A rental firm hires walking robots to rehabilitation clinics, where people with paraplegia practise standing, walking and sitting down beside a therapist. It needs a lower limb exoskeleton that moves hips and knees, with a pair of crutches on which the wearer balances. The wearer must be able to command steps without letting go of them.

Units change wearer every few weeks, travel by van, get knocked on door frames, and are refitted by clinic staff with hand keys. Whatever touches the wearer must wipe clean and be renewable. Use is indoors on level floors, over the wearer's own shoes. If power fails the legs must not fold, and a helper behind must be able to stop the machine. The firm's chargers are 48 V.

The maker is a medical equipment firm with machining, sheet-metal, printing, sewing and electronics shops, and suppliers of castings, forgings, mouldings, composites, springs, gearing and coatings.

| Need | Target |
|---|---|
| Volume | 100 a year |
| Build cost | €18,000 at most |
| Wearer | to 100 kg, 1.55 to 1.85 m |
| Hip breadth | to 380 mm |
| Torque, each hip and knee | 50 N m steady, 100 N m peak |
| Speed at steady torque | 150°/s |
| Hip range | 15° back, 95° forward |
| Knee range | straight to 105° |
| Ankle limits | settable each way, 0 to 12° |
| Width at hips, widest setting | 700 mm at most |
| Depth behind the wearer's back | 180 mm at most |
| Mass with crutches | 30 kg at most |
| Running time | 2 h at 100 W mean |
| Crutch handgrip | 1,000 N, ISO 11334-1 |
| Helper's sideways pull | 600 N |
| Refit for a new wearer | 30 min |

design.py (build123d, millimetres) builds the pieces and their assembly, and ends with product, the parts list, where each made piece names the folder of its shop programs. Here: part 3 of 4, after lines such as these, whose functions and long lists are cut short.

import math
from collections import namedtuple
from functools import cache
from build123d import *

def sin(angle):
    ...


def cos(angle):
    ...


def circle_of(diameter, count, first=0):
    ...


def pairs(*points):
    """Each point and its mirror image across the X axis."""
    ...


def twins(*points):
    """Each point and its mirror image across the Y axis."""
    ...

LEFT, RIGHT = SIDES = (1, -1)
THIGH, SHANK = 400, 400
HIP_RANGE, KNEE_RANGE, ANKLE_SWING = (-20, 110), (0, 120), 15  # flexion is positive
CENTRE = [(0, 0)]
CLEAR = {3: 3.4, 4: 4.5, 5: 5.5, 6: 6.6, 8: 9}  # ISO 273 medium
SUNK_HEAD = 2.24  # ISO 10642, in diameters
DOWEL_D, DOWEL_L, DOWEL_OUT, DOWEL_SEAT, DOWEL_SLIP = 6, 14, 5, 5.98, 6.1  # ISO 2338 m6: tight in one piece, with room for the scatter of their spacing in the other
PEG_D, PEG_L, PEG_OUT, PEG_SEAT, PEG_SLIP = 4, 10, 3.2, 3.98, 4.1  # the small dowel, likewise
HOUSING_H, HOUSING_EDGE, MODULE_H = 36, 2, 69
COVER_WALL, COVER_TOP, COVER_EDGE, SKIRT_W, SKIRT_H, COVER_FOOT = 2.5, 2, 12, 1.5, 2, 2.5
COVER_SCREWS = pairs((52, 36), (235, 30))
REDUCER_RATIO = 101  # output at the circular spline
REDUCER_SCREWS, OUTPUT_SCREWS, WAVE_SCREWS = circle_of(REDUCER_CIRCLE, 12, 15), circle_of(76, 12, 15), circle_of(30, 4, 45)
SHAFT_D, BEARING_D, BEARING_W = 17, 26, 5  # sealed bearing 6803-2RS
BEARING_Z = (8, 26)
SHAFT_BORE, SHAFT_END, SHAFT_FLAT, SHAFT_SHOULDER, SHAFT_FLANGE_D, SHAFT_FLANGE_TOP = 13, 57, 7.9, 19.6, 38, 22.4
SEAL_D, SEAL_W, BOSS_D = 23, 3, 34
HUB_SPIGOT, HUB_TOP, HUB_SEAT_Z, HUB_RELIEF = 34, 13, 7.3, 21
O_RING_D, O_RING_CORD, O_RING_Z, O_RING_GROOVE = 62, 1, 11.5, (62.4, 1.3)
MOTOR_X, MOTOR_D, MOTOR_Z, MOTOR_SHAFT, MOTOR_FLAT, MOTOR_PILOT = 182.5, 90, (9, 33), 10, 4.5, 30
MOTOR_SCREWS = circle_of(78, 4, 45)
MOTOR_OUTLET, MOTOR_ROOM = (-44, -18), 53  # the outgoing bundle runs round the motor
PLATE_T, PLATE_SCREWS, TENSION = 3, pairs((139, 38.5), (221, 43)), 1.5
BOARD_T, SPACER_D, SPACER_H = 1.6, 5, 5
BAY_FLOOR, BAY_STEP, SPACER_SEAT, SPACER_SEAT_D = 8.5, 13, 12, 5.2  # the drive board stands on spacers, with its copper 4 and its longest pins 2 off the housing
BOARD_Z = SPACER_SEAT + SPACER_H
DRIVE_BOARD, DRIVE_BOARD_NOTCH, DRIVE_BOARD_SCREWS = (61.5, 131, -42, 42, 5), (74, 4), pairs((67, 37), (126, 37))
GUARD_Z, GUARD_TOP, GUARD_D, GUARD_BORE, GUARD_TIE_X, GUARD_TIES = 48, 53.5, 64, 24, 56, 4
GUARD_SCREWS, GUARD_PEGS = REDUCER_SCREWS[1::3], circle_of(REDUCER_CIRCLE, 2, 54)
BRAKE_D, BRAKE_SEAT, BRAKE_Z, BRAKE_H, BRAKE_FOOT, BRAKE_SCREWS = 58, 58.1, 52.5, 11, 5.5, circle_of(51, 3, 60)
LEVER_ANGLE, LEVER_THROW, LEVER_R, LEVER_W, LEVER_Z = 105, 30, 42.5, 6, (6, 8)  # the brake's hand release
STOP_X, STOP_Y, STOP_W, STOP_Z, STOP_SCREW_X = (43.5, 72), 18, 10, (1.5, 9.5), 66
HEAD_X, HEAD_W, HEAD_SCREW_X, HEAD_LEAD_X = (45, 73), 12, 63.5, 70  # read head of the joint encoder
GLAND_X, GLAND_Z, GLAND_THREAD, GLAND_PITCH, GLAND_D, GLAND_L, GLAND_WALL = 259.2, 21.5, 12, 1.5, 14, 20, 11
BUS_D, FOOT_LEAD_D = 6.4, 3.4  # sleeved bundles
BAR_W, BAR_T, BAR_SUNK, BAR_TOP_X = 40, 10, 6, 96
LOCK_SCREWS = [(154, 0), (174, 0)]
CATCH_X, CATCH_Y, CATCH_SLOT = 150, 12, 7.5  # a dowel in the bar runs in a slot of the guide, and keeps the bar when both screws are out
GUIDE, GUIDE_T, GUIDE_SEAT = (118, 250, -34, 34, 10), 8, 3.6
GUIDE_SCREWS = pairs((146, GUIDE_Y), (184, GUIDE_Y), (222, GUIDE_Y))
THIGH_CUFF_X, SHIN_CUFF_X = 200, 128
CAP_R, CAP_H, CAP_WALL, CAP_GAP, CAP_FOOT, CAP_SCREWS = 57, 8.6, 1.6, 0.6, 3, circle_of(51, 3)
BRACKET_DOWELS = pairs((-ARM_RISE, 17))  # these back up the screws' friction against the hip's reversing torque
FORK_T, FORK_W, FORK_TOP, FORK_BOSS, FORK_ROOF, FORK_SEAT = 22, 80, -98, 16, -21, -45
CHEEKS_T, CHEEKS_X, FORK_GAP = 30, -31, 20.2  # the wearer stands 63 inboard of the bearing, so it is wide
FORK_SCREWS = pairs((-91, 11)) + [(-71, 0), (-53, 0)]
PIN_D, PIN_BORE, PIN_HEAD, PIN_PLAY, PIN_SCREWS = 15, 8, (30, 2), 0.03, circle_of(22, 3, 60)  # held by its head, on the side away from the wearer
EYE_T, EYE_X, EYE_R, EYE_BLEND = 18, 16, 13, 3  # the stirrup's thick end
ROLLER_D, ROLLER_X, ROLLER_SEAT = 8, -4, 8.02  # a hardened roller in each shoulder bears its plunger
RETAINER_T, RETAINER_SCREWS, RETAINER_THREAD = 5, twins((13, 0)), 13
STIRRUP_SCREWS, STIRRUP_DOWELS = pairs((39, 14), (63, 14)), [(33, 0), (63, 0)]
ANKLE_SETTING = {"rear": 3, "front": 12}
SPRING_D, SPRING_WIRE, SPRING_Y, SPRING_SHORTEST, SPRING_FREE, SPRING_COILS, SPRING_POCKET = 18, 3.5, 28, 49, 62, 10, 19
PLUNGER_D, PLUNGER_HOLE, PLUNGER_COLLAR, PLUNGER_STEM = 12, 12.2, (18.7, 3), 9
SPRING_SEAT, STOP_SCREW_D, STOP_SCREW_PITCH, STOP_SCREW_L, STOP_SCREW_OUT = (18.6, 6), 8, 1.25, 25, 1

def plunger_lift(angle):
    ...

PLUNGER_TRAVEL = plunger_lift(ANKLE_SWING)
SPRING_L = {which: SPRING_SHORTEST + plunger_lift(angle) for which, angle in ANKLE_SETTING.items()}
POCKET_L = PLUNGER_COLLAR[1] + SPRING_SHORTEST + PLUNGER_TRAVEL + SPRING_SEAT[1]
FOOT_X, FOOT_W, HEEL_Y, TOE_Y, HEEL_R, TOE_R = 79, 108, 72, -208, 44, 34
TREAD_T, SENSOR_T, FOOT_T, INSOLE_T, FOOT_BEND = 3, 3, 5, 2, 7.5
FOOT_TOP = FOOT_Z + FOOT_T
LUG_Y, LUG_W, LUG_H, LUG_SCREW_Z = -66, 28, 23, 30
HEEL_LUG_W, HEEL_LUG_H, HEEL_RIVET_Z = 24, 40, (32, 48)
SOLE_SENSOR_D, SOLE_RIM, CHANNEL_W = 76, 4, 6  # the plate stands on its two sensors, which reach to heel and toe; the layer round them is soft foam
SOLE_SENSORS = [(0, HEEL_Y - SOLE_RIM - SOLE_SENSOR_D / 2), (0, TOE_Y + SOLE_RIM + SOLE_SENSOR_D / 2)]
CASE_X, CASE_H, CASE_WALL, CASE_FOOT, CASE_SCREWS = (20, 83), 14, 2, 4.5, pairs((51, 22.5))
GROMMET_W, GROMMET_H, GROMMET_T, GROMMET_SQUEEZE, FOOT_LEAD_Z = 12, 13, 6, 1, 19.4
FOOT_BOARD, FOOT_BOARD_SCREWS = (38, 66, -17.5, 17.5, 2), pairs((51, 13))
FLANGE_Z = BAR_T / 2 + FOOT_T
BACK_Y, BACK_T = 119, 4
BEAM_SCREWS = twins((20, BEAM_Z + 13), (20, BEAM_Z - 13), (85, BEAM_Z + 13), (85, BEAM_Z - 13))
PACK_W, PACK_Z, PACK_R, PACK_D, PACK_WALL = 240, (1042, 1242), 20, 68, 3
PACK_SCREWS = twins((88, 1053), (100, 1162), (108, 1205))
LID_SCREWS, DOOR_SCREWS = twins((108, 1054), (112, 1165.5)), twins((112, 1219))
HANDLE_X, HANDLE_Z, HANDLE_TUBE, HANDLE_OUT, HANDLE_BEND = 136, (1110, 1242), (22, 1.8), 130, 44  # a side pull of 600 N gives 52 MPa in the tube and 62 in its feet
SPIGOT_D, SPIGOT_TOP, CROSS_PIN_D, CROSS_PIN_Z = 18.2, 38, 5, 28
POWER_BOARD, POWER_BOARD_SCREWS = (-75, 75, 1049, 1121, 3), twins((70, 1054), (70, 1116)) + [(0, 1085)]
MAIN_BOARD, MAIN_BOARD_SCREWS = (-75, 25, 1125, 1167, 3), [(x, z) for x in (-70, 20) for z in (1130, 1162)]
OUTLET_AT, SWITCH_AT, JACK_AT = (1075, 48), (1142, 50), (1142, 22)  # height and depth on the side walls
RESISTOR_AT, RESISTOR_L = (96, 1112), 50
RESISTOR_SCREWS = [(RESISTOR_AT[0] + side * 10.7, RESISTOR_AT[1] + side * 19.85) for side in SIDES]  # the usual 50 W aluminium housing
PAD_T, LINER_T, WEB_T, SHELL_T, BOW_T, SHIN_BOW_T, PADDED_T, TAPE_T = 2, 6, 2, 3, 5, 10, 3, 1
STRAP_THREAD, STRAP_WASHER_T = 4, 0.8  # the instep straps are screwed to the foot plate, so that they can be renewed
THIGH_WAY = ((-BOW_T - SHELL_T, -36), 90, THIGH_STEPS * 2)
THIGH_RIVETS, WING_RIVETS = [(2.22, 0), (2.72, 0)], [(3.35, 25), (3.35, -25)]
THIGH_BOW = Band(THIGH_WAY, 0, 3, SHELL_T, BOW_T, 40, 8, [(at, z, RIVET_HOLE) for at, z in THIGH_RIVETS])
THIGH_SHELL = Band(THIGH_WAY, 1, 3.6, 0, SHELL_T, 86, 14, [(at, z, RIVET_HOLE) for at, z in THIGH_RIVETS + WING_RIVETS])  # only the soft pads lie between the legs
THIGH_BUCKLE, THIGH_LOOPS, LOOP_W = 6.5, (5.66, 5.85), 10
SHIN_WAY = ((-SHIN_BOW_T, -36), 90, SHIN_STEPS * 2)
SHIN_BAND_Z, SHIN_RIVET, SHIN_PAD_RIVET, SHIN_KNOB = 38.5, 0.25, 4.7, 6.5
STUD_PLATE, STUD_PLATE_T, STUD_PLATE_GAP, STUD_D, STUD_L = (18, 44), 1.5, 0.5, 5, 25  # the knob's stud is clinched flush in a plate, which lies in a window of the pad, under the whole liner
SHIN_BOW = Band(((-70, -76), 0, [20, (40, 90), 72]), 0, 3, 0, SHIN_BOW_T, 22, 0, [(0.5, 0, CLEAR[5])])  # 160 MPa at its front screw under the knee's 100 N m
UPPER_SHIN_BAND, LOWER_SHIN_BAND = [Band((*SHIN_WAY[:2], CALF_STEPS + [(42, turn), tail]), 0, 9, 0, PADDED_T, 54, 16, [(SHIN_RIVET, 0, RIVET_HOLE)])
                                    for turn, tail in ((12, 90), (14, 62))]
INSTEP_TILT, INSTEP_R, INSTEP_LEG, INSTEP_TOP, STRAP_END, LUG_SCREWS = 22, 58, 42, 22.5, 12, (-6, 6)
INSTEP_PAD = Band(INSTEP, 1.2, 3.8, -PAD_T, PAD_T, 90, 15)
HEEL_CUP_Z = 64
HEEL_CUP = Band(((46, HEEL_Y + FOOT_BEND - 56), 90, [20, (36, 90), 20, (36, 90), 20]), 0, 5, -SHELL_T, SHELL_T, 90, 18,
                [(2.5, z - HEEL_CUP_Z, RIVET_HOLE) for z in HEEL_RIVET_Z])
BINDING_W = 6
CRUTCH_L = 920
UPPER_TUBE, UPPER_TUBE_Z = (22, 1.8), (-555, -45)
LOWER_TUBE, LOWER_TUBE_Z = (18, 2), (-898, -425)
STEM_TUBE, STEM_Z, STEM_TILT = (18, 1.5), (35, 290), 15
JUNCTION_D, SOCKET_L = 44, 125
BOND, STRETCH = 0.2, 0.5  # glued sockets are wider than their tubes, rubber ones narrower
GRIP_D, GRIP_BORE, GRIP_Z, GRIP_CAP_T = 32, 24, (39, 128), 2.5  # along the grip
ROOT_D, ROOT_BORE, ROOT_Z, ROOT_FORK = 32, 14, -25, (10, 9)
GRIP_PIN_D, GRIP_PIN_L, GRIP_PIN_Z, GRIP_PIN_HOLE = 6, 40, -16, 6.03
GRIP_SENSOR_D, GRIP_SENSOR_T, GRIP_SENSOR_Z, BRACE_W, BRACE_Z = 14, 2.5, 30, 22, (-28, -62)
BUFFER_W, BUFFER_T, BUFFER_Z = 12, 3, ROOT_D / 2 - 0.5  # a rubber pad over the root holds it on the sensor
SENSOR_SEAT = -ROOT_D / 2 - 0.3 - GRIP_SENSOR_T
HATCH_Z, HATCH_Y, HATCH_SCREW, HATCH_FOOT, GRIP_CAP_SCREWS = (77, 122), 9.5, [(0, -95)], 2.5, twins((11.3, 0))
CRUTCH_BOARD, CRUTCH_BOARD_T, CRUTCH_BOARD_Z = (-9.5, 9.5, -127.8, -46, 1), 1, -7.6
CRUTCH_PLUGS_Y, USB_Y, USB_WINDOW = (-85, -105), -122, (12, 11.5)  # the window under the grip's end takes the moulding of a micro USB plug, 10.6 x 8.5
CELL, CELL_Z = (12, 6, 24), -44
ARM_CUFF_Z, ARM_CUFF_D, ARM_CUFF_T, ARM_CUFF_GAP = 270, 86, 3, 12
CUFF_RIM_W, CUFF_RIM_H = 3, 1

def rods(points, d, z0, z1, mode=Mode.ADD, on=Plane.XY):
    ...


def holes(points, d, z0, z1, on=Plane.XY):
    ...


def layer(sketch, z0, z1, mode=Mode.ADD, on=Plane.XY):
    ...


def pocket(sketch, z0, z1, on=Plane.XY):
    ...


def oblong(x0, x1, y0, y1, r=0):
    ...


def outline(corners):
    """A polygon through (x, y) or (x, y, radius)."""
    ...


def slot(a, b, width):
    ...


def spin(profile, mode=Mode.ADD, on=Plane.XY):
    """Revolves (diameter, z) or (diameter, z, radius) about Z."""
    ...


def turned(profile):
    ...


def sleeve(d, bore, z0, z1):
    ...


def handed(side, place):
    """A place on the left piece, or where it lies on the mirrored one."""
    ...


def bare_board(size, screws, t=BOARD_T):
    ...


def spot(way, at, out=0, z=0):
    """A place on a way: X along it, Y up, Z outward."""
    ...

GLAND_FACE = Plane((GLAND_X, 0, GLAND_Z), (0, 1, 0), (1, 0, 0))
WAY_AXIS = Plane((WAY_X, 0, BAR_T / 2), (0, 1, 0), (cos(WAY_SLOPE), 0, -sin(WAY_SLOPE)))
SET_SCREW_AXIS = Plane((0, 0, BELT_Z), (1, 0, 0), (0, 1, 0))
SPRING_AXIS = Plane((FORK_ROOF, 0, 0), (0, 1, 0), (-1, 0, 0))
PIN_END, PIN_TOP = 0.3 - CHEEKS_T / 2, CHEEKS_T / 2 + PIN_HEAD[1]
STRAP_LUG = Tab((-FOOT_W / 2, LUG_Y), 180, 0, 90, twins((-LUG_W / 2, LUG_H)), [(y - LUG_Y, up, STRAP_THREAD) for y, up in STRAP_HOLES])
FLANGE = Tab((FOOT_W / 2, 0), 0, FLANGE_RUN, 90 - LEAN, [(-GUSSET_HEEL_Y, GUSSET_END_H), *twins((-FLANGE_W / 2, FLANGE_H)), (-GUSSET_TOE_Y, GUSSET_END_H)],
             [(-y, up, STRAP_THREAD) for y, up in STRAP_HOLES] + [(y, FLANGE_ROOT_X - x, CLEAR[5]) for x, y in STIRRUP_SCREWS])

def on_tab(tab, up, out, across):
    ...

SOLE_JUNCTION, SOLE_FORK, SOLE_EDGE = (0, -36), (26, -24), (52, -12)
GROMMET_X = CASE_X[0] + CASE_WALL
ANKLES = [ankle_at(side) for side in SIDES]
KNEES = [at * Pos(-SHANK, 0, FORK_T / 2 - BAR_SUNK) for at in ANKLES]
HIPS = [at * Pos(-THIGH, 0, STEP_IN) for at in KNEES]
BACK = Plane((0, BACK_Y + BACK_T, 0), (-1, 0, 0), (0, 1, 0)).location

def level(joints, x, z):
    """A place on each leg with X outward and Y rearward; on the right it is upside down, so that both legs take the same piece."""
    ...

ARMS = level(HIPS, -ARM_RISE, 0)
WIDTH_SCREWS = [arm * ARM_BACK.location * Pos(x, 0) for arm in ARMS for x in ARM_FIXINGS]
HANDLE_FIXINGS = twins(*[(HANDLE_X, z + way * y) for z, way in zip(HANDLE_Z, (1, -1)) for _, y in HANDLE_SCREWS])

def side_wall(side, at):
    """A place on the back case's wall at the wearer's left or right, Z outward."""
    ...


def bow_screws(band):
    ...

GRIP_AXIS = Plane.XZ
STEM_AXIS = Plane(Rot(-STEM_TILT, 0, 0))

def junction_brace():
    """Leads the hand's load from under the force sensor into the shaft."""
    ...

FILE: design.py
def make_crutch_junction():
    """Three sockets: for the shaft, the grip and the forearm stem."""
    with BuildPart() as p:
        spin([(0, -SOCKET_L), (28, -SOCKET_L, 2), (33, -40, 200), (33, 0), (0, 0)])
        spin([(0, 0), (32, 0), (25, 100, 2), (0, 100)], on=STEM_AXIS)
        spin([(0, ROOT_Z - 6), (JUNCTION_D, ROOT_Z - 6, 8), (JUNCTION_D, GRIP_Z[0] - 1, 3), (0, GRIP_Z[0] - 1)], on=GRIP_AXIS)
        add(junction_brace())
        holes(CENTRE, UPPER_TUBE[0] + BOND, -SOCKET_L, UPPER_TUBE_Z[1])
        holes(CENTRE, STEM_TUBE[0] + BOND, STEM_Z[0], 100, STEM_AXIS)
        pocket(slot((0, -0.4), (0, 0.4), ROOT_D + 0.4), ROOT_Z - 1, GRIP_Z[0], GRIP_AXIS)
        pocket(oblong(-BUFFER_W / 2 - 0.3, BUFFER_W / 2 + 0.3, -GRIP_Z[0], BUFFER_W / 2 - GRIP_SENSOR_Z), 0, BUFFER_Z + BUFFER_T)
        pocket(oblong(-CELL[0] / 2 - 0.5, CELL[0] / 2 + 0.5, -CELL[1] / 2 - 1, CELL[1] / 2), UPPER_TUBE_Z[1], 0)
        pocket(oblong(-GRIP_SENSOR_D / 2 - 0.5, GRIP_SENSOR_D / 2 + 0.5, -GRIP_Z[0], 0), SENSOR_SEAT, 0)  # seat of the force sensor and way for its lead
        holes([(-GRIP_PIN_Z, 0)], GRIP_PIN_HOLE, -20, 20, Plane.YZ)
        for side in SIDES:
            holes([(-GRIP_PIN_Z, 0)], 11, side * GRIP_PIN_L / 2, side * JUNCTION_D, Plane.YZ)
    return p.part


def grip_blank():
    start, end = GRIP_Z
    with BuildPart() as p:
        spin([(ROOT_BORE, ROOT_Z), (ROOT_D, ROOT_Z, 1.5), (ROOT_D, start), (GRIP_D + 3, (start + end) / 2, 400), (GRIP_D - 1, end), (GRIP_BORE, end),
              (GRIP_BORE, start + 6), (ROOT_BORE, start)], on=GRIP_AXIS)
    return p.part


def hatch_outline(gap=0):
    return oblong(gap - HATCH_Z[1], -HATCH_Z[0] - gap, HATCH_Y, 2 * GRIP_D, 6)


def make_grip():
    """Hangs on a pin behind the shaft, and rests on the force sensor in front of it."""
    (x0, x1, _, y1, _), pad = CRUTCH_BOARD, GRIP_SENSOR_D / 2
    with BuildPart() as p:
        add(grip_blank())
        pocket(hatch_outline(), -GRIP_D, GRIP_D, Plane.YZ)
        pocket(oblong(x0 - 0.2, x1 + 0.2, -GRIP_Z[1], y1 + 0.1), CRUTCH_BOARD_Z, CRUTCH_BOARD_Z + CRUTCH_BOARD_T + 0.2)
        for side in SIDES:
            layer(oblong(*sorted((side * (x1 - 0.8), side * (x1 + 2))), -GRIP_Z[1], y1), CRUTCH_BOARD_Z + CRUTCH_BOARD_T + 0.2, CRUTCH_BOARD_Z + CRUTCH_BOARD_T + 1.4)
        pocket(oblong(-ROOT_FORK[0] / 2, ROOT_FORK[0] / 2, -ROOT_FORK[1], 10 - ROOT_Z, 3), -ROOT_D, ROOT_D)
        layer(oblong(-pad, pad, -GRIP_Z[0], pad - GRIP_SENSOR_Z), SENSOR_SEAT + GRIP_SENSOR_T, 3 - ROOT_D / 2)  # a flat that bears on the force sensor
        holes([(-GRIP_PIN_Z, 0)], GRIP_PIN_HOLE, -20, 20, Plane.YZ)
        layer(Pos(HATCH_SCREW[0]) * oblong(-GRIP_BORE / 2 - 1, GRIP_BORE / 2 + 1, -4, 4), -1.5, HATCH_Y)
        holes(HATCH_SCREW, 2.3, -1.5, HATCH_Y)
        pocket(oblong(-USB_WINDOW[0] / 2, USB_WINDOW[0] / 2, -GRIP_Z[1] - 2, USB_Y + USB_WINDOW[1] / 2, 1), -GRIP_D, CRUTCH_BOARD_Z)
        rods(GRIP_CAP_SCREWS, 5.2, GRIP_Z[1] - 11, GRIP_Z[1], on=GRIP_AXIS)
        holes(GRIP_CAP_SCREWS, 1.7, GRIP_Z[1] - 11, GRIP_Z[1], GRIP_AXIS)
    return p.part


def make_grip_cover():
    with BuildPart() as p:
        add(grip_blank())
        rods(HATCH_SCREW, 9, HATCH_Y, GRIP_BORE / 2 + 1)
        holes(HATCH_SCREW, 6.2, HATCH_Y + HATCH_FOOT, GRIP_D)
        holes(HATCH_SCREW, CLEAR[3], 0, GRIP_D)
        layer(hatch_outline(0.3), -GRIP_D, GRIP_D, Mode.INTERSECT, Plane.YZ)
    return p.part


def make_grip_cap():
    end = GRIP_Z[1]
    with BuildPart() as p:
        spin([(10.2, end), (GRIP_D - 1, end), (GRIP_D - 1, end + GRIP_CAP_T, 2), (10.2, end + GRIP_CAP_T)], on=GRIP_AXIS)
        holes(GRIP_CAP_SCREWS, 2.6, end, end + GRIP_CAP_T, GRIP_AXIS)
    return p.part


def make_grip_buffer():
    with BuildPart() as p:
        layer(oblong(-BUFFER_W / 2, BUFFER_W / 2, -BUFFER_W / 2, BUFFER_W / 2, 1), 0, BUFFER_T)
    return p.part


def make_grip_pin():
    """A binding post: its screw seats on the barrel's end, so that the socket isn't crushed."""
    return turned([(0, -1.5), (10, -1.5, 1), (10, 0), (GRIP_PIN_D, 0), (GRIP_PIN_D, GRIP_PIN_L), (5, GRIP_PIN_L), (5, GRIP_PIN_L - 15), (0, GRIP_PIN_L - 15)])


def make_grip_button():
    return turned([(0, -13), (10, -13), (10, 0), (14, 0), (14, 1.5), (12, 1.5), (12, 4, 2), (0, 4)])


def make_crutch_board():
    return bare_board(CRUTCH_BOARD, [], CRUTCH_BOARD_T)


def make_crutch_cell():
    with BuildPart() as p:
        layer(oblong(-CELL[0] / 2, CELL[0] / 2, -CELL[1] / 2, CELL[1] / 2, 1), 0, CELL[2])
    return p.part


CUFF_OUTER = ARM_CUFF_D / 2 + ARM_CUFF_T
CUFF_CENTRE = -CUFF_OUTER - STEM_TUBE[0] / 2 - 1


def cuff_ring(bore, inset=0):
    """An open ring, high at the back and low at its two round tips."""
    outer, tip, top, low, r = CUFF_OUTER + CUFF_RIM_H, ARM_CUFF_GAP / 2 + inset, 22 - inset, inset - 17, 12 - inset
    with BuildPart() as p:
        rods([(0, CUFF_CENTRE)], 2 * outer, low - 23, top)
        holes([(0, CUFF_CENTRE)], bore, low - 23, top)
        pocket(outline([(CUFF_CENTRE - outer - 1, low), (CUFF_CENTRE - outer - 1, low - 24), (0, low - 24)]), -outer, outer, Plane.YZ)
        side = [(tip + 16, low - 2), (tip, low, r), (tip, top, r), (tip + 16, top + 0.5)]
        pocket(outline(side + [(-x, *rest) for x, *rest in reversed(side)]), -CUFF_CENTRE, -2 * CUFF_CENTRE, GRIP_AXIS)
    return p.part


def make_arm_cuff():
    """The ring, with a raised rim, on a socket for the stem."""
    with BuildPart() as p:
        add(cuff_ring(ARM_CUFF_D))
        add(cuff_ring(2 * CUFF_OUTER, CUFF_RIM_W), mode=Mode.SUBTRACT)
        spin([(0, -38), (26, -38), (26, STEM_Z[1] - ARM_CUFF_Z + 4, 6), (0, STEM_Z[1] - ARM_CUFF_Z + 4)])
        layer(oblong(-10, 10, CUFF_CENTRE + CUFF_OUTER - 2.5, 0), -36, 18)
        holes(CENTRE, STEM_TUBE[0] + BOND, -40, STEM_Z[1] - ARM_CUFF_Z)
    return p.part


def make_crutch_collar():
    lower, upper = LOWER_TUBE[0] + 0.1, UPPER_TUBE[0] - STRETCH
    return turned([(lower, -8), (23, -8), (27, -3), (27, 14, 1.5), (upper, 14), (upper, 0), (lower, 0)])


def make_height_pin():
    r = UPPER_TUBE[0] / 2
    with BuildPart() as p:
        spin([(0, -r - 3), (6, -r - 3, 2), (6, r + 0.8), (9, r + 0.8), (9, r + 3.5, 2), (0, r + 3.5)], on=Plane.YZ)
    return p.part


def make_height_clip():
    """Carries the pin and closes round the upper tube."""
    d = UPPER_TUBE[0]
    with BuildPart() as p:
        add(sleeve(d + 1.6, d, -6, 6))
        pocket(oblong(-d, -4, -d, d), -6, 6)
        holes(CENTRE, 6, 0, d, Plane.YZ)
    return p.part


TIP_D = 55


def make_crutch_tip():
    seat, bore = CRUTCH_L + LOWER_TUBE_Z[0], LOWER_TUBE[0] - STRETCH
    return turned([(0, 2), (36, 2), (38, 0), (TIP_D, 0), (TIP_D, 6, 2), (33, 34, 30), (32, 72, 3), (bore, 72), (bore, seat), (0, seat)])


# ================================================================ standard parts
def hexagon(across_flats):
    with BuildSketch() as s:
        RegularPolygon(across_flats / 2, 6, major_radius=False)
    return s.sketch


@cache
def make_screw(name):
    standard, size = name.split(" M")
    d, length = map(int, size.split("x"))
    shank = [(0, -length), (0.78 * d, -length), (d, 0.12 * d - length)]
    if standard == "ISO4762":
        across, key = {3: (5.5, 2.5), 4: (7, 3), 5: (8.5, 4), 6: (10, 5), 8: (13, 6)}[d]
        head = [(d, 0), (across, 0), (across, 0.9 * d), (0.9 * across, d), (0, d)]
    elif standard == "ISO7380":
        across, key = {3: (5.7, 2), 4: (7.6, 2.5), 5: (9.5, 3), 6: (10.5, 4)}[d]
        head = [(d, 0), (across, 0), (across, 0.1 * d), (0.8 * across, 0.36 * d), (0.48 * across, 0.55 * d), (0, 0.55 * d)]
    elif standard == "ISO10642":
        key, head = {3: 2, 4: 2.5}[d], [(d, -0.62 * d), (SUNK_HEAD * d, 0), (0, 0)]
    else:
        key, head = d / 2, [(d, 0), (0, 0)]
    top = head[-1][1]
    with BuildPart() as p:
        spin(shank + head)
        pocket(hexagon(key), top - 0.45 * d, top)
    return p.part


def make_tapping_screw(d, length):
    with BuildPart() as p:
        spin([(0, -length), (0.2 * d, -length), (d, 0.8 * d - length), (d, 0), (1.9 * d, 0), (1.9 * d, 0.48 * d), (1.25 * d, 0.83 * d), (0, 0.83 * d)])
        for turn in (0, 90):
            pocket(Rot(0, 0, turn) * oblong(-0.5 * d, 0.5 * d, -0.1 * d, 0.1 * d), 0.38 * d, d)
    return p.part


def make_nut(d, across_flats, height):
    with BuildPart() as p:
        layer(hexagon(across_flats), 0, height)
        holes(CENTRE, d, 0, height)
    return p.part


def make_rivet(grip):
    return turned([(0, 2.4), (3.6, 1.9), (7, 0), (4, 0), (4, -grip), (7, -grip), (3.6, -grip - 1.9), (0, -grip - 2.4)])


def make_dowel(d, length):
    return turned([(0, 0), (0.8 * d, 0), (d, 0.1 * d), (d, length - 0.1 * d), (0.8 * d, length), (0, length)])


def make_stud(d, length):
    return turned([(0, 0), (d, 0), (d, length - 0.12 * d), (0.76 * d, length), (0, length)])


# ================================================================ assembly: every copy's place, body, joins and step
PLACES, BODIES, JOINS, HARNESSES, LOADS = {}, {"pelvis": []}, [], [], []
JOINTS, COUPLES, FOLLOWERS, DRIVES, STOPS, SPRINGS = [], [], [], [], [], []
WORLD = Location()
OUT, IN = (0, 0, 1), (0, 0, -1)
OVER = Rot(180, 0, 0)
SIDE_NAME = {LEFT: "left", RIGHT: "right"}


def point(at, x=0, y=0, z=0):
    return [round(v, 4) for v in (at * Pos(x, y, z)).position]


def toward(at, way):
    return [round(v, 6) for v in (at * Pos(*way)).position - at.position]


def on(points, z, turn=WORLD):
    return [Pos(x, y, z) * turn for x, y in points]


class Bench:
    """A sub-assembly that is built aside, step by step, in its own frame."""

    def __init__(self, name, at, body):
        self.name, self.at, self.body, self.steps = name, at, body, []

    def place(self, piece, places=WORLD, body=None):
        names = []
        for place in places if isinstance(places, list) else [places]:
            PLACES.setdefault(piece, []).append(self.at * place)
            names.append(f"{piece}-{len(PLACES[piece])}")
        BODIES.setdefault(body or self.body, []).extend(names)
        return names

    def step(self, names, way=OUT, travel=40):
        """way: a direction, a list of moves outward, or how a band is laid in place."""
        if isinstance(way[0], tuple):
            how = {"path": [toward(self.at, move) for move in way]}
        else:
            how = {"in_place": way} if isinstance(way, str) else {"from": toward(self.at, way), "travel": travel}
        self.steps.append({"put": names, **how})

    def put(self, piece, places=WORLD, way=OUT, travel=40, body=None, join=None):
        names = self.place(piece, places, body)
        self.step(names, way, travel)
        JOINS.extend([name, *join] for name in names if join)
        return names[0]

    def put_each(self, piece, places, travel=20, join=None):
        """Each copy comes in along its own Z."""
        return [self.put(piece, place, toward(place, OUT), travel, join=join) for place in places]

    def take(self, other, way=OUT, travel=60):
        self.steps.append({"group": other.name, "steps": other.steps})
        self.step(["@" + other.name], way, travel)


# Rails. +48V: battery, 46.8 V nominal, 54.6 V full, 20 A fuse. VM: +48V behind the motor relay, a 12 A fuse for each leg. A drive draws 6 A at most, and all four 20 A.
# VLOG: +48V behind a 2 A fuse and the power switch; the power board and each drive board make 12 V (0.5 A) from it, and the logic 3.3 V from that. ENABLE: 12 V through the stop button.
# Motor: bridge on its drive board, J3, 12 A peak. Motor encoder: J4. Joint encoder: J5. Brake: 0.5 A fuse and low-side switch, J6, which also reads the switch of its hand release. Sole sensors: foot board, then J7 of the knee's board.
# Stop button: J5 of the power board; it drops the motor relay, shuts down all gate drivers and sets all four brakes. Braking resistor: J8 of the power board.
# Crutch: 3.7 V cell J1, force sensor J2, button and its lamp J3, radio to the main board.
BUS = [("VM", "AWG16 red silicone", 12), ("CANH", "AWG28 yellow silicone", 0.05), ("VLOG", "AWG26 orange silicone", 0.2),
       ("GND", "AWG16 black silicone", 12), ("CANL", "AWG28 green silicone", 0.05), ("ENABLE", "AWG26 white silicone", 0.01)]
CAN_NETS, CAN_PAIR = ("CANH", "CANL"), {"kind": "2xAWG28 twisted pair silicone", "d": 1.9}  # in every harness these two are one pair, with a turn in 20 mm
BUS_PLUG = {"amps": 13, "keyed": "lead length"}  # Mini-Fit with Plus HCS contacts
PHASES = [(f"MOTOR_{phase}", f"AWG18 {colour} silicone", 6) for phase, colour in zip("UVW", ("red", "yellow", "blue"))]
# Free lengths of the runs, from plug or hold to the next; those along waist, thigh and shank allow for the widest and longest setting.
FREE = {"motor": 85, "motor encoder": 55, "joint encoder": 50, "brake": 72, "case": 56, "waist loop": 255, "arm": 102, "joint": 195, "drop": 36, "bus to bay": 145, "lead to bay": 108,
        "bay": 115, "thigh": 112, "shank": 215, "foot case": 11, "sole": 41, "channel": 28.7, "heel": 40, "forefoot": 116, "battery": 160, "main": 41, "stop": 120, "switch": 85, "charge": 80,
        "resistor": 110, "cell": 115, "grip sensor": 125, "button": 20}


def signals(nets, size="AWG28", amps=0.05):
    return [(net, f"{size} {colour} silicone", amps) for net, colour in zip(nets.split(), ("red", "black", "yellow", "green", "blue", "white", "orange", "grey"))]


def socket(board, ref, **more):
    return {"board": board, "ref": ref, **more}


def lead(copy, at, where, out, by="lead", **more):
    return {"on": copy, "by": by, "at": point(at, *where), "out": toward(at, out), **more}


def run(via, cover=None):
    return {"via": via, **({"cover": cover} if cover else {})}


def harness(name, after, first, last, via, wires, cover=None, holds=None, bare=()):
    """bare: the way on from the last hold of `via`, where the cover ends."""
    runs = [run(["a", *via], cover), run([via[-1], *bare, "b"])] if bare else [run(["a", *via, "b"], cover)]
    pair = [[net, str(pin), str(pin), size.split()[1], amps] for pin, (net, size, amps) in enumerate(wires, 1) if net in CAN_NETS]
    HARNESSES.append({"name": name, "after": after, "ends": {"a": first, "b": last}, "holds": holds or {}, "runs": runs,
                      "wires": [[net, f"a.{pin}", f"b.{pin}", size, amps] for pin, (net, size, amps) in enumerate(wires, 1) if net not in CAN_NETS],
                      "cables": [{**CAN_PAIR, "from": "a", "to": "b", "cores": pair}] if pair else []})


def path(at, *points):
    return [point(at, *p) for p in points]


def bind(bench, piece, place, band, copy):
    bench.put(piece, [place * Pos(0, 0, edge * (band.h - BINDING_W) / 2) for edge in (1, -1)], "wound", join=(copy, "sew"))


Module = namedtuple("Module", "bench housing board gland bush guard")


def bearing(bench, z, way, outer_body, shaft):
    """Pressed on the shaft by its inner ring."""
    outer, inner = bench.place("Input bearing outer ring", Pos(0, 0, z), outer_body) + bench.place("Input bearing inner ring", Pos(0, 0, z))
    bench.step([outer, inner], way, 60)
    JOINS.append([inner, shaft, "press"])

def drive_module(joint, at, side, above, below, knee):
    """One driven joint. The housing belongs to the link below, the reducer's output to the link above."""
    fast, motor = f"{joint} input", f"{joint} motor"
    m = Bench(f"{joint} module", at, below)
    housing = m.put("Drive housing")
    m.put("Lip seal", Pos(0, 0, HOUSING_H - SEAL_W), join=(housing, "press"))

    gear = Bench(f"{joint} reducer", at, fast)
    flexspline, spline, wave = gear.place("Flexspline", body=below) + gear.place("Circular spline", body=above) + gear.place("Wave generator")
    gear.step([flexspline, spline, wave])
    gear.put("Joint encoder ring", Pos(0, 0, BAR_T), IN, body=above, join=(spline, "glue"))
    shaft = gear.put("Input shaft")
    gear.put("Wave generator screw, thread lock", on(WAVE_SCREWS, SHAFT_FLANGE_TOP))
    bearing(gear, BEARING_Z[1], OUT, below, shaft)
    bearing(gear, BEARING_Z[0], IN, above, shaft)
    m.take(gear, IN)
    m.put("Reducer screw, thread lock", on([at for at in REDUCER_SCREWS if at not in GUARD_SCREWS], HOUSING_H))
    blocks = m.place("Stop block", on(pairs((0, STOP_Y)), 0))
    m.step(blocks, IN)
    m.put("Button screw, thread lock", on(pairs((STOP_SCREW_X, STOP_Y)), BAY_STEP))
    head = m.put("Joint encoder head", way=IN)
    m.put("Small screw", Pos(HEAD_SCREW_X, 0, BAY_STEP))
    gland = m.put("Foot lead gland" if knee else "Bus gland", GLAND_FACE.location, (1, 0, 0))
    m.put("Board spacer", on(DRIVE_BOARD_SCREWS, SPACER_SEAT))
    board = m.put("Drive board", Pos(0, 0, BOARD_Z))
    m.put("Drive board screw", on(DRIVE_BOARD_SCREWS, BOARD_Z + BOARD_T))

    unit, mount = Bench(f"{joint} motor unit", at, below), Pos(MOTOR_X, 0, 0)
    stator, rotor = unit.place("Motor stator", mount) + unit.place("Motor rotor", mount, motor)
    unit.step([stator, rotor])
    unit.put("Motor plate", Pos(0, 0, MOTOR_Z[1]))
    unit.put("Motor screw, thread lock", [mount * p for p in on(MOTOR_SCREWS, MOTOR_Z[1] + PLATE_T)])
    pinion = unit.put("Motor pulley", mount, body=motor)
    unit.put("Pulley set screw, thread lock", mount * SET_SCREW_AXIS.offset(MOTOR_FLAT + 10).location, (0, 1, 0), body=motor)
    m.take(unit)
    wheel = m.put("Input pulley", body=fast)
    m.put("Pulley set screw, thread lock", SET_SCREW_AXIS.offset(SHAFT_FLAT + 10).location, (0, 1, 0), body=fast)
    belt = m.put("Belt", way="wound")  # hooked on the motor's pulley while the motor plate is loose, and slid down on the other, which has no upper flange
    m.put("Button screw, thread lock", on(PLATE_SCREWS, MOTOR_Z[1] + PLATE_T))
    bridge = Bench(f"{joint} guard", at, below)
    guard = bridge.put("Guard plate")
    bridge.put("Small dowel", on(GUARD_PEGS, HOUSING_H - PEG_OUT), IN, join=(guard, "press"))
    m.take(bridge)
    m.put("Guard screw, thread lock", on(GUARD_SCREWS, GUARD_TOP))
    seat, release = Pos(0, 0, BRAKE_Z), f"{joint} release"
    brake, disc, lever = m.place("Brake body", seat) + m.place("Brake disc", seat, fast) + m.place("Brake lever", seat, release)
    m.step([brake, disc, lever])
    JOINS.append([disc, shaft, "glue"])  # retaining compound holds its hub and the flat carries the torque; the disc floats on that hub
    m.put("Board and brake screw", on(BRAKE_SCREWS, BRAKE_Z + BRAKE_FOOT))

    output = Bench(f"{joint} output", at, above)
    link = output.put("Thigh bar" if knee else "Hip bracket", WORLD if side == LEFT else Pos(0, 0, BAR_T) * OVER)
    hub = output.put("Output hub", join=(link, "press"))
    output.put("Guard tube", way=IN, travel=70, join=(hub, "press"))
    if knee:
        output.put("Small dowel", Pos(CATCH_X - THIGH, CATCH_Y, -PEG_OUT), IN, join=(link, "press"))
    output.put("Hub O-ring", Pos(0, 0, O_RING_Z), travel=60)
    output.put("Wave washer", Pos(0, 0, HUB_SEAT_Z), travel=60)
    bush = output.put("Cable bush", way=IN, join=(link, "glue"))
    m.take(output, IN, 70)
    last = m.put("Output screw, thread lock", on(OUTPUT_SCREWS, 0, OVER), IN, body=above)

    hand = side if knee else -side
    swing = KNEE_RANGE if knee else HIP_RANGE
    axis = toward(at, (0, 0, hand))
    JOINTS.extend([{"name": joint, "type": "hinge", "on": above, "moves": below, "at": point(at, z=21), "axis": axis, "range": list(swing)},
                   {"name": fast, "type": "hinge", "on": below, "moves": fast, "at": point(at, z=BEARING_Z[1] + BEARING_W / 2), "axis": axis},
                   {"name": motor, "type": "hinge", "on": below, "moves": motor, "at": point(at, MOTOR_X, 0, MOTOR_Z[1]), "axis": axis},
                   {"name": release, "type": "hinge", "on": below, "moves": release, "at": point(at, z=BRAKE_Z + LEVER_Z[0] + 1), "axis": toward(at, OUT),
                    "range": [0, LEVER_THROW], "holds_by": [lever, brake]}])
    STOPS.extend({"joint": release, "at": angle, "between": [lever, brake]} for angle in (0, LEVER_THROW))
    COUPLES.extend([{"follows": fast, "drive": joint, "ratio": -REDUCER_RATIO, "between": [wave, flexspline], "unit": True},
                    {"follows": motor, "drive": fast, "between": [pinion, wheel], "belt": belt}])
    # 0.1 N m an ampere: 0.6 N m at 6 A and 1.2 at 12 A, through 30/24 and 101 at 68% efficiency. At 4,200 rpm and 6 A the motor asks 44 + 2.4 V.
    # With a wearer of 100 kg, a stride asks 34 N m of the hip; a straight leg held level asks 94, which it gives only for seconds. At the longest setting that would be 102, so the controller keeps the knee bent and the hip needs 96 at most. To stand up he helps with the crutches.
    DRIVES.append({"joint": joint, "by": [stator, rotor], "rated": 50, "peak": 100, "speed": 199, "brake": True})
    STOPS.extend({"joint": joint, "at": angle, "between": [link, block]} for angle, block in zip(swing, blocks[::-hand]))

    x, y = MOTOR_X + MOTOR_OUTLET[0], MOTOR_OUTLET[1]
    across = toward(at, (0, 1, 0))
    harness(f"{joint} motor lead", last, lead(stator, at, (x, y, 29.5), (-1, 0, 0), row=across), socket(board, "J3"),
            [FREE["motor"], *path(at, (122, -17, 29.5), (110, -10, 32), (107, -3, 42), (116, 0, 51), (125, 0, 45))], PHASES)
    harness(f"{joint} motor encoder lead", last, lead(stator, at, (x, y, 23.5), (-1, 0, 0), row=across), socket(board, "J4", keyed="lead length"),
            [FREE["motor encoder"], *path(at, (126, -23, 24.5), (118, -31, 30), (112, -36, 36))], signals("+3V3 GND SCK MISO MOSI CS_MOTOR"), "twisted")
    harness(f"{joint} encoder lead", last, lead(head, at, (HEAD_LEAD_X, 0, STOP_Z[1]), OUT, "mould"), socket(board, "J5", keyed="lead length", fitted_in_place=True),
            [FREE["joint encoder"], *path(at, (HEAD_LEAD_X, 0, 28), (69, -6, 37), (68, -12, 32))], signals("+3V3 GND SCK MISO MOSI CS_JOINT"), "twisted")
    harness(f"{joint} brake lead", last, lead(brake, at, (BRAKE_D / 2 * cos(25), BRAKE_D / 2 * sin(25), BRAKE_Z + 7), (cos(25), sin(25), 0)), socket(board, "J6"),
            [FREE["brake"], *path(at, (45, 16, 59), (62, 14, 55), (68, 12, 42))], signals("VBRAKE BRAKE GND LEVER_SWITCH", "AWG26", 0.15), "twisted")
    return Module(m, housing, board, gland, bush, guard)


def grip_of(gland, face):
    return {"by": gland, "at": point(face, z=12), "along": toward(face, OUT)}


def bus(name, after, source, holds, way_out, module):
    """A bundle to a module: through its link, along its axis and down to its board. The braid ends at the link. Through the joint the wires lie loose,
    and are laid straight with the joint half bent, so that they twist 65 degrees each way in the 70 mm on the axis."""
    at = module.bench.at
    holds = {**holds,
             "bush": {"by": module.bush, "at": point(at * WAY_AXIS.location), "along": toward(at * WAY_AXIS.location, OUT)},
             "tie": {"tie": module.guard, "at": point(at, GUARD_TIE_X, 0, GUARD_TOP + BUS_D / 2), "along": toward(at, (1, 0, 0))}}
    through = path(at, (-48, 0, -3.8), (-18, 0, -3.8), (-5, 0, 1), (0, 0, 14), (0, 0, 49), (4, 0, 61), (16, 0, 67.5), (30, 0, 67), (43, 0, 60))
    harness(name, after, source, socket(module.board, "J1", fitted_in_place=True, **BUS_PLUG), [*way_out, "bush"], BUS, "white braid", holds,
            [FREE["joint"], *through, "tie", FREE["drop"], point(at, 76, 0, 54)])


def foot(side, at, body):
    name = SIDE_NAME[side]
    f = Bench(f"{name} sole", Pos(side * FOOT_X, 0, 0), body)
    ankle = f.at.inverse() * at
    outward, turn = toward(ankle, OUT), Rot(0, 90 - 90 * side, 0)
    plate = f.put(f"{name.title()} foot plate")
    sensors = [f.put("Sole force sensor", Pos(x, y, TREAD_T), IN, join=(plate, "glue")) for x, y in SOLE_SENSORS]
    middle = f.put("Sensor layer", Pos(0, 0, TREAD_T + SENSOR_T / 2) * turn, IN, join=(plate, "glue"))
    f.put("Insole", Pos(0, 0, FOOT_TOP), travel=70, join=(plate, "glue"))
    eye = Bench(f"{name} stirrup", at, body)
    stirrup = eye.put("Stirrup")
    eye.put_each("Ankle bush", [way * Pos(0, 0, EYE_T / 2) for way in (WORLD, OVER)], join=(stirrup, "press"))
    eye.put("Dowel", on(STIRRUP_DOWELS, BAR_T / 2 + DOWEL_OUT - DOWEL_L), join=(stirrup, "press"))
    rollers = {which: eye.put("Stirrup roller", Pos(ROLLER_X, y, -EYE_T / 2), join=(stirrup, "glue")) for which, y in zip(ANKLE_SETTING, (side * SPRING_Y, -side * SPRING_Y))}
    f.take(eye, toward(ankle, IN), 8)
    f.put("Frame screw, thread lock", [ankle * p for p in on(STIRRUP_SCREWS, FLANGE_Z)], outward)
    cup = f.put("Heel cup", Pos(0, 0, HEEL_CUP_Z), travel=100)
    f.put("Heel rivet", [spot(HEEL_CUP.way, 2.5, FOOT_T, z) for z in HEEL_RIVET_Z], (0, 1, 0), join=(cup, "stake"))
    f.put("Board spacer", [ankle * p for p in on(FOOT_BOARD_SCREWS, FLANGE_Z)], outward)
    board = f.put("Foot board", ankle * Pos(0, 0, FLANGE_Z + SPACER_H), outward)
    last = f.put("Board and brake screw", [ankle * p for p in on(FOOT_BOARD_SCREWS, FLANGE_Z + SPACER_H + BOARD_T)], outward)
    grommet = f.put("Lead grommet", ankle * Plane.YZ.offset(GROMMET_X).location, outward, join=(plate, "glue"))
    f.put("Tread", Pos(0, 0, TREAD_T / 2) * turn, IN, join=(middle, "glue"))
    arch = Plane((0, LUG_Y, LUG_SCREW_Z), (-side, 0, 0), (0, side * cos(INSTEP_TILT), side * sin(INSTEP_TILT))).location
    strap = f.put("Instep strap", arch, "wound")
    f.put("Instep hook tape", arch, "wound", join=(strap, "sew"))
    tail = f.put("Instep tail", arch, "wound")
    f.put("Instep loop tape", arch, "wound", join=(tail, "sew"))
    for tab in (FLANGE, STRAP_LUG):
        seats = [handed(side, on_tab(tab, up, FOOT_T + WEB_T, across)) for across, up, d in tab.holes if d == STRAP_THREAD]
        f.put_each("Strap washer", seats)
        f.put_each("Strap screw", [seat * Pos(0, 0, STRAP_WASHER_T) for seat in seats])
    pad = f.put("Instep pad", arch, "wound", join=(strap, "sew"))
    bind(f, "Instep binding", arch, INSTEP_PAD, pad)
    f.put("Instep liner", arch, "wound", join=(pad, "glue"))

    z = TREAD_T + SENSOR_T / 2
    ends = {"board": socket(board, "J2")}
    for end, sensor, (x, y), way in zip(("heel", "forefoot"), sensors, SOLE_SENSORS, (-1, 1)):
        ends[end] = lead(sensor, f.at, (x, y + way * SOLE_SENSOR_D / 2, z), (0, way, 0), row=[1, 0, 0])
    edge, fork = [{"at": point(f.at, side * x, y, z), "along": [-side * 0.9, -0.42, 0]} for x, y in (SOLE_EDGE, SOLE_FORK)]
    HARNESSES.append({"name": f"{name} sole sensors", "after": last, "ends": ends, "holds": {"edge": {"by": "glue", "on": plate, **edge}, "fork": fork},
                      "runs": [["board", FREE["sole"], *path(f.at, (side * 78, 0, 10), (side * 67, -5, z)), "edge", FREE["channel"], "fork"],
                               ["fork", FREE["heel"], point(f.at, side * 8, -25, z), "heel"],
                               ["fork", FREE["forefoot"], *path(f.at, (side * 7, -38, z), (0, -62, z)), "forefoot"]],
                      "wires": [[net, f"board.{pin}", to, f"AWG30 {colour} PTFE", 0.01] for pin, (net, to, colour) in
                                enumerate((("HEEL", "heel.1", "white"), ("GND", "heel.2", "black"), ("FOREFOOT", "forefoot.1", "yellow"), ("GND", "forefoot.2", "black")), 1)]})
    return f, rollers, board, grommet


def ankle(side, at, shank):
    name = SIDE_NAME[side]
    body = f"{name} foot"
    a = Bench(f"{name} ankle", at, shank)
    fork = a.put("Ankle fork")
    bar = a.put("Shank bar", Pos(0, 0, FORK_T / 2 - BAR_T))
    a.put("Fork screw, thread lock", on(FORK_SCREWS, FORK_T / 2))
    a.put("Small dowel", Pos(CATCH_X - SHANK, CATCH_Y, FORK_T / 2 - BAR_T - PEG_OUT), IN, join=(bar, "press"))
    up, down, plungers, opened = toward(at, (-1, 0, 0)), (1, 0, 0), {}, {}
    for (which, angle), y in zip(ANKLE_SETTING.items(), (side * SPRING_Y, -side * SPRING_Y)):
        setting, slide, mouth = f"{name} {which} setting", f"{name} {which} plunger", SPRING_AXIS.location * Pos(y, 0)
        top, gap = PLUNGER_COLLAR[1] + SPRING_L[which], plunger_lift(angle)
        adjuster = Bench(setting, at * mouth * Pos(0, 0, top), setting)
        seat = adjuster.put("Spring seat")
        screw = adjuster.put("Ankle stop screw", Pos(0, 0, STOP_SCREW_L - STOP_SCREW_OUT), join=(seat, "glue"))  # high-strength anaerobic adhesive in the seat only, cured before it goes into the fork
        a.take(adjuster, down, 110)
        spring = a.put(f"{which.title()} ankle spring", mouth * Pos(0, 0, PLUNGER_COLLAR[1]), down, 100)
        plunger = a.put("Spring plunger", mouth, down, 100, body=slide)
        turns = [round(360 * mm / STOP_SCREW_PITCH) for mm in (-gap, PLUNGER_TRAVEL - gap)]
        JOINTS.extend([{"name": setting, "type": "screw", "on": shank, "moves": setting, "at": point(at * mouth, z=POCKET_L), "axis": up, "pitch": STOP_SCREW_PITCH, "range": turns},
                       {"name": slide, "type": "slide", "on": shank, "moves": slide, "at": point(at * mouth), "axis": up, "range": [0, PLUNGER_TRAVEL], "after": {setting: turns[1]}}])
        STOPS.extend([{"joint": setting, "at": turns[0], "between": [screw, plunger]}, {"joint": setting, "at": turns[1], "between": [seat, fork]},
                      {"joint": slide, "at": PLUNGER_TRAVEL, "between": [plunger, screw]}])
        SPRINGS.append({"copy": spring, "from": [slide, point(at * mouth, z=PLUNGER_COLLAR[1])], "to": [setting, point(at * mouth, z=top)]})
        plungers[which], opened[setting] = plunger, turns[1]
    retainer = a.put("Spring retainer", SPRING_AXIS.location, down, 60)
    a.put("Retainer screw, thread lock", [SPRING_AXIS.location * p for p in on(RETAINER_SCREWS, -RETAINER_T, OVER)], down, 60)
    sole, rollers, board, grommet = foot(side, at, body)
    a.take(sole, down, 80)
    a.put("Ankle pin")
    a.put("Pin screw, thread lock", on(PIN_SCREWS, PIN_TOP))
    a.put("Ankle pad", Pos(0, 0, -CHEEKS_T / 2), IN, 20, join=(fork, "glue"))
    # The ankle runs through its whole range once hip and knee have lifted the foot and both stop screws are backed out.
    JOINTS.append({"name": a.name, "type": "hinge", "on": shank, "moves": body, "at": point(at), "axis": toward(at, (0, 0, -side)), "range": [-ANKLE_SWING, ANKLE_SWING],
                   "after": {f"{name} hip": 45, f"{name} knee": 45, **opened}, "holds_by": [plungers["rear"], rollers["rear"]]})
    for (which, plunger), angle in zip(plungers.items(), (-ANKLE_SWING, ANKLE_SWING)):
        STOPS.extend([{"joint": f"{name} {which} plunger", "at": 0, "between": [plunger, retainer]}, {"joint": a.name, "at": angle, "between": [rollers[which], plunger]}])
        FOLLOWERS.append({"joint": f"{name} {which} plunger", "between": [plunger, rollers[which]], "toward": -1})
    return a, board, grommet


def close_slide(bench, at, body):
    """The length is set in steps by the two length screws, which the key reaches once the cuff is open."""
    bench.put("Slide guide", at, IN, body=body)
    bench.put("Guide screw, thread lock", [at * p for p in on(GUIDE_SCREWS, -GUIDE_SEAT, OVER)], IN, body=body)
    return bench.put("Length screw", [at * p for p in on(LOCK_SCREWS, -GUIDE_T, OVER)], IN, body=body)


def close_joint(at, above, below):
    j = Bench("covers", at, below)
    j.put("Drive cover")
    j.put("Small screw", on(COVER_SCREWS, HOUSING_H + COVER_FOOT), travel=50)
    j.put("Joint cap", way=IN, body=above)
    j.put("Small screw", on(CAP_SCREWS, -CAP_FOOT, OVER), IN, body=above)
    return j.steps


def thigh_cuff(c, side):
    c.put("Thigh bow", way=(-1, 0, 0))
    c.put("Frame screw, thread lock", bow_screws(THIGH_BOW), (-1, 0, 0))
    c.put("Thigh shell", way=(-1, -1, 0))
    pad = c.put(f"{SIDE_NAME[side].title()} thigh pad", way="wound")
    c.put_each("Bow rivet", [spot(THIGH_WAY, at, SHELL_T + BOW_T, z) for at, z in THIGH_RIVETS])
    c.put_each("Wing rivet", [spot(THIGH_WAY, at, SHELL_T, z) for at, z in WING_RIVETS])
    for piece in ("Inner thigh binding", "Outer thigh binding"):
        bind(c, piece, WORLD, THIGH_SHELL, pad)
    c.put("Thigh liner", way="wound", join=(pad, "glue"))
    strap = c.put("Thigh strap", way="wound", join=(pad, "sew"))  # on one side of the pad's opening; the buckle is sewn on the other
    JOINS.extend([buckle, pad, "sew"] for buckle in c.put_each("Cam buckle", [spot(THIGH_WAY, THIGH_BUCKLE)], join=(strap, "clamp")))
    c.put_each("Strap loop", [spot(THIGH_WAY, at, WEB_T - 0.1) for at in THIGH_LOOPS], join=(strap, "sew"))


def shin_cuff(c, side):
    hook = c.put("Shin bow", way=(-1, 0, 0))
    LOADS.append({"on": hook, "newtons": 780, "at": point(c.at * spot(SHIN_WAY, SHIN_KNOB)), "way": toward(c.at, (0, -1, 0))})  # the knee's peak torque
    c.put("Shin bow screw, thread lock", bow_screws(SHIN_BOW), (-1, 0, 0))
    shell = c.put("Shin shell", way=(-1, 0, 0), travel=70)
    pad = c.put("Shin pad", way="wound")
    c.put_each("Wing rivet", [spot(SHIN_WAY, SHIN_PAD_RIVET)])
    stud = Bench(f"{SIDE_NAME[side]} shin stud", c.at * spot(SHIN_WAY, SHIN_KNOB, -SHELL_T - STUD_PLATE_T), c.body)
    plate = stud.put("Stud plate")
    stud.put("Knob stud", way=IN, join=(plate, "press"))
    c.take(stud, (0, 1, 0), 40)
    c.put("Shin knob", spot(SHIN_WAY, SHIN_KNOB, SHIN_BOW_T), (0, -1, 0))
    for which, z in (("Upper", side * SHIN_BAND_Z), ("Lower", -side * SHIN_BAND_Z)):
        c.put("Shin hook tape", Pos(0, 0, z), "wound", join=(shell, "weld"))  # by ultrasound
        band = c.put(f"{which} shin band", Pos(0, 0, z), "wound")
        bind(c, f"{which} shin binding", Pos(0, 0, z), UPPER_SHIN_BAND, band)
        c.put("Shin loop tape", Pos(0, 0, z), "wound", join=(band, "sew"))
        c.put_each("Band rivet", [spot(SHIN_WAY, SHIN_RIVET, -SHELL_T - PAD_T, z) * OVER])
    c.put("Shin liner", way="wound", join=(pad, "glue"))


def leg(side):
    k, name = SIDES.index(side), SIDE_NAME[side]
    thigh, shank = f"{name} thigh", f"{name} shank"
    bench = Bench(f"{name} leg", HIPS[k], thigh)
    lower = HIPS[k].inverse() * KNEES[k]
    hip = drive_module(f"{name} hip", HIPS[k], side, "pelvis", thigh, False)
    knee = drive_module(f"{name} knee", KNEES[k], side, thigh, shank, True)
    bench.take(hip.bench)
    bench.take(knee.bench, IN, 90)
    closed = close_slide(bench, WORLD, thigh)
    foot_unit, foot_board, grommet = ankle(side, ANKLES[k], shank)
    bench.take(foot_unit, IN)
    last = close_slide(bench, lower, shank)

    def way_out(module, d):
        """Holds and way round the motor and through the gland."""
        at = module.bench.at
        return ({"bay": {"by": "glue", "on": module.housing, "after": module.board, "at": point(at, MOTOR_X, MOTOR_ROOM - d / 2 - 0.5, MOTOR_Z[1] - 6), "along": toward(at, (1, 0, 0))},
                 "gland": grip_of(module.gland, at * GLAND_FACE.location)},
                [*path(at, (122, 29, 28), (136, 26, 25), (152, 38.5, 25)), "bay", FREE["bay"], *path(at, (213, 38.5, 25), (230, 18, 22), (240, 4, GLAND_Z)), "gland"])

    holds, way = way_out(hip, BUS_D)
    bus(f"{name} thigh bus", closed, socket(hip.board, "J2", **BUS_PLUG), holds,
        [FREE["bus to bay"], *path(HIPS[k], (85, 35, 52), (96, 35, 59), (108, 35, 51), (112, 34, 38)), *way, FREE["thigh"], point(HIPS[k], 300, side * 26, 40)], knee)
    holds, way = way_out(knee, FOOT_LEAD_D)
    holds["case"] = {"by": grommet, "at": point(ANKLES[k], GROMMET_X + GROMMET_T / 2, 0, FOOT_LEAD_Z), "along": toward(ANKLES[k], (1, 0, 0))}
    harness(f"{name} foot lead", last, socket(knee.board, "J7", fitted_in_place=True), socket(foot_board, "J1"),
            [FREE["lead to bay"], *path(KNEES[k], (101, 36, 34), (110, 34, 35)), *way, FREE["shank"], point(ANKLES[k], -45, side * 60, 24), "case", FREE["foot case"]],
            signals("+3V3 GND SCL SDA", "AWG26"), "white braid", holds)
    lid = Bench(bench.name, ANKLES[k], f"{name} foot")
    lid.put("Foot case")
    lid.put("Small screw", on(CASE_SCREWS, FLANGE_Z + CASE_FOOT))
    bench.steps += lid.steps + close_joint(KNEES[k], thigh, shank)
    for cuff, joints, x, body in ((thigh_cuff, HIPS, THIGH_CUFF_X, thigh), (shin_cuff, KNEES, SHIN_CUFF_X, shank)):
        c = Bench(bench.name, level(joints, x, -GUIDE_T)[k], body)
        cuff(c, side)
        bench.steps += c.steps
    return bench, hip


def back_unit():
    b = Bench("back unit", BACK, "pelvis")
    b.put("Back plate")
    b.put("Pelvis beam")
    b.put("Frame screw, thread lock", on(BEAM_SCREWS, -BACK_T, OVER), IN)
    for at, hip in zip(ARMS, HIPS):
        arm = b.put("Pelvis arm", BACK.inverse() * at, travel=200)
        b.put_each("Dowel", [BACK.inverse() * hip * p for p in on(BRACKET_DOWELS, DOWEL_OUT - DOWEL_L)], join=(arm, "press"))
    b.put("Width washer", [BACK.inverse() * at for at in WIDTH_SCREWS])
    b.put("Width screw", [BACK.inverse() * at * Pos(0, 0, 1.6) for at in WIDTH_SCREWS])
    case = b.put("Back case")
    b.put("Lid insert", on(LID_SCREWS + DOOR_SCREWS, PACK_D), join=(case, "press"))  # set with heat
    b.put("Case screw", on(PACK_SCREWS, 4), travel=80)
    fitted = []
    for piece, nut, side, at in (("Leg socket", "Leg socket nut", LEFT, OUTLET_AT), ("Leg socket", "Leg socket nut", RIGHT, OUTLET_AT),
                                 ("Power switch", "Switch nut", LEFT, SWITCH_AT), ("Charge socket", "Socket nut", LEFT, JACK_AT)):
        wall = side_wall(side, at).location
        fitted.append((b.put(piece, wall, toward(wall, OUT)), BACK * wall))
        b.put(nut, wall * Pos(0, 0, -PACK_WALL) * OVER, toward(wall, IN))
    for side, at in zip(SIDES, on(twins((-HANDLE_X, HANDLE_Z[0])), 0)):
        grab = Bench(f"{SIDE_NAME[side]} handle", BACK * at, "pelvis")
        ends = [WORLD, Pos(0, HANDLE_Z[1] - HANDLE_Z[0]) * Rot(0, 0, 180)]
        handle = grab.put("Helper handle")
        for end in ends:
            base = grab.put("Handle foot", end, IN, join=(handle, "glue"))
            grab.put_each("Handle pin", [end * Pos(0, 0, CROSS_PIN_Z) * Plane.XZ.location], 30, join=(base, "press"))
        b.take(grab, travel=80)
        LOADS.append({"on": handle, "newtons": 600, "at": point(grab.at, 0, (HANDLE_Z[1] - HANDLE_Z[0]) / 2, HANDLE_OUT), "way": [side, 0, 0]})  # a helper catches a fall
    b.put("Handle screw, thread lock", on(HANDLE_FIXINGS, -BACK_T, OVER), IN)
    resistor = b.put("Braking resistor", travel=80)  # the back plate is its heat sink
    b.put("Resistor screw, thread lock", on(RESISTOR_SCREWS, 2.5), travel=80)
    b.put("Board spacer", on(POWER_BOARD_SCREWS + MAIN_BOARD_SCREWS, 0), travel=80)
    power = b.put("Power board", Pos(0, 0, SPACER_H), travel=80)
    main = b.put("Main board", Pos(0, 0, SPACER_H), travel=80)
    last = b.put("Board and brake screw", on(POWER_BOARD_SCREWS + MAIN_BOARD_SCREWS, SPACER_H + BOARD_T), travel=80)

    harness("main board link", last, socket(power, "J4"), socket(main, "J1"), [FREE["main"], point(BACK, -20, 1123, 30)],
            signals("+12V GND CANH CANL RELAY STOP_SENSE VBAT_SENSE", "AWG26", 0.3))
    harness("resistor lead", last, lead(resistor, BACK, (RESISTOR_AT[0], RESISTOR_AT[1] - RESISTOR_L / 2, 8), (0, -1, 0), row=[1, 0, 0]), socket(power, "J8"),
            [FREE["resistor"], *path(BACK, (90, 1070, 14), (68, 1057, 34), (44, 1056, 42))], signals("DUMP VM", "AWG20", 3.9), "twisted")
    for (copy, wall), name, depth, ref, nets, amps, via in zip(fitted[2:], ("switch", "charge"), (24, 13), ("J6", "J7"), ("VSW VLOG", "CHARGE GND"), (0.5, 2),
                                                               ((-70, 1120, 48), (-70, 1128, 38))):
        harness(f"{name} lead", last, lead(copy, wall, (0, 0, -depth), IN, "solder", row=toward(wall, (1, 0, 0)), pitch=4), socket(power, ref, keyed="lead length"),
                [FREE[name], point(BACK, *via)], signals(nets, "AWG22", amps), "twisted")
    for side, (copy, wall), ref in zip(SIDES, fitted, ("J2", "J3")):
        name, cups = SIDE_NAME[side], {str(pin): point(wall, x, y, -23) for pin, (x, y) in enumerate(circle_of(8, len(BUS)), 1)}
        harness(f"{name} leg feed", last, socket(power, ref, **BUS_PLUG), lead(copy, wall, (0, 0, -23), IN, "solder", pins=cups),
                [FREE["case"], point(BACK, -side * 62, OUTLET_AT[0] - 4, OUTLET_AT[1] - 4)], [(f"VM_{name.upper()}>VM", *BUS[0][1:]), *BUS[1:]])
    return b, power, fitted[:2]
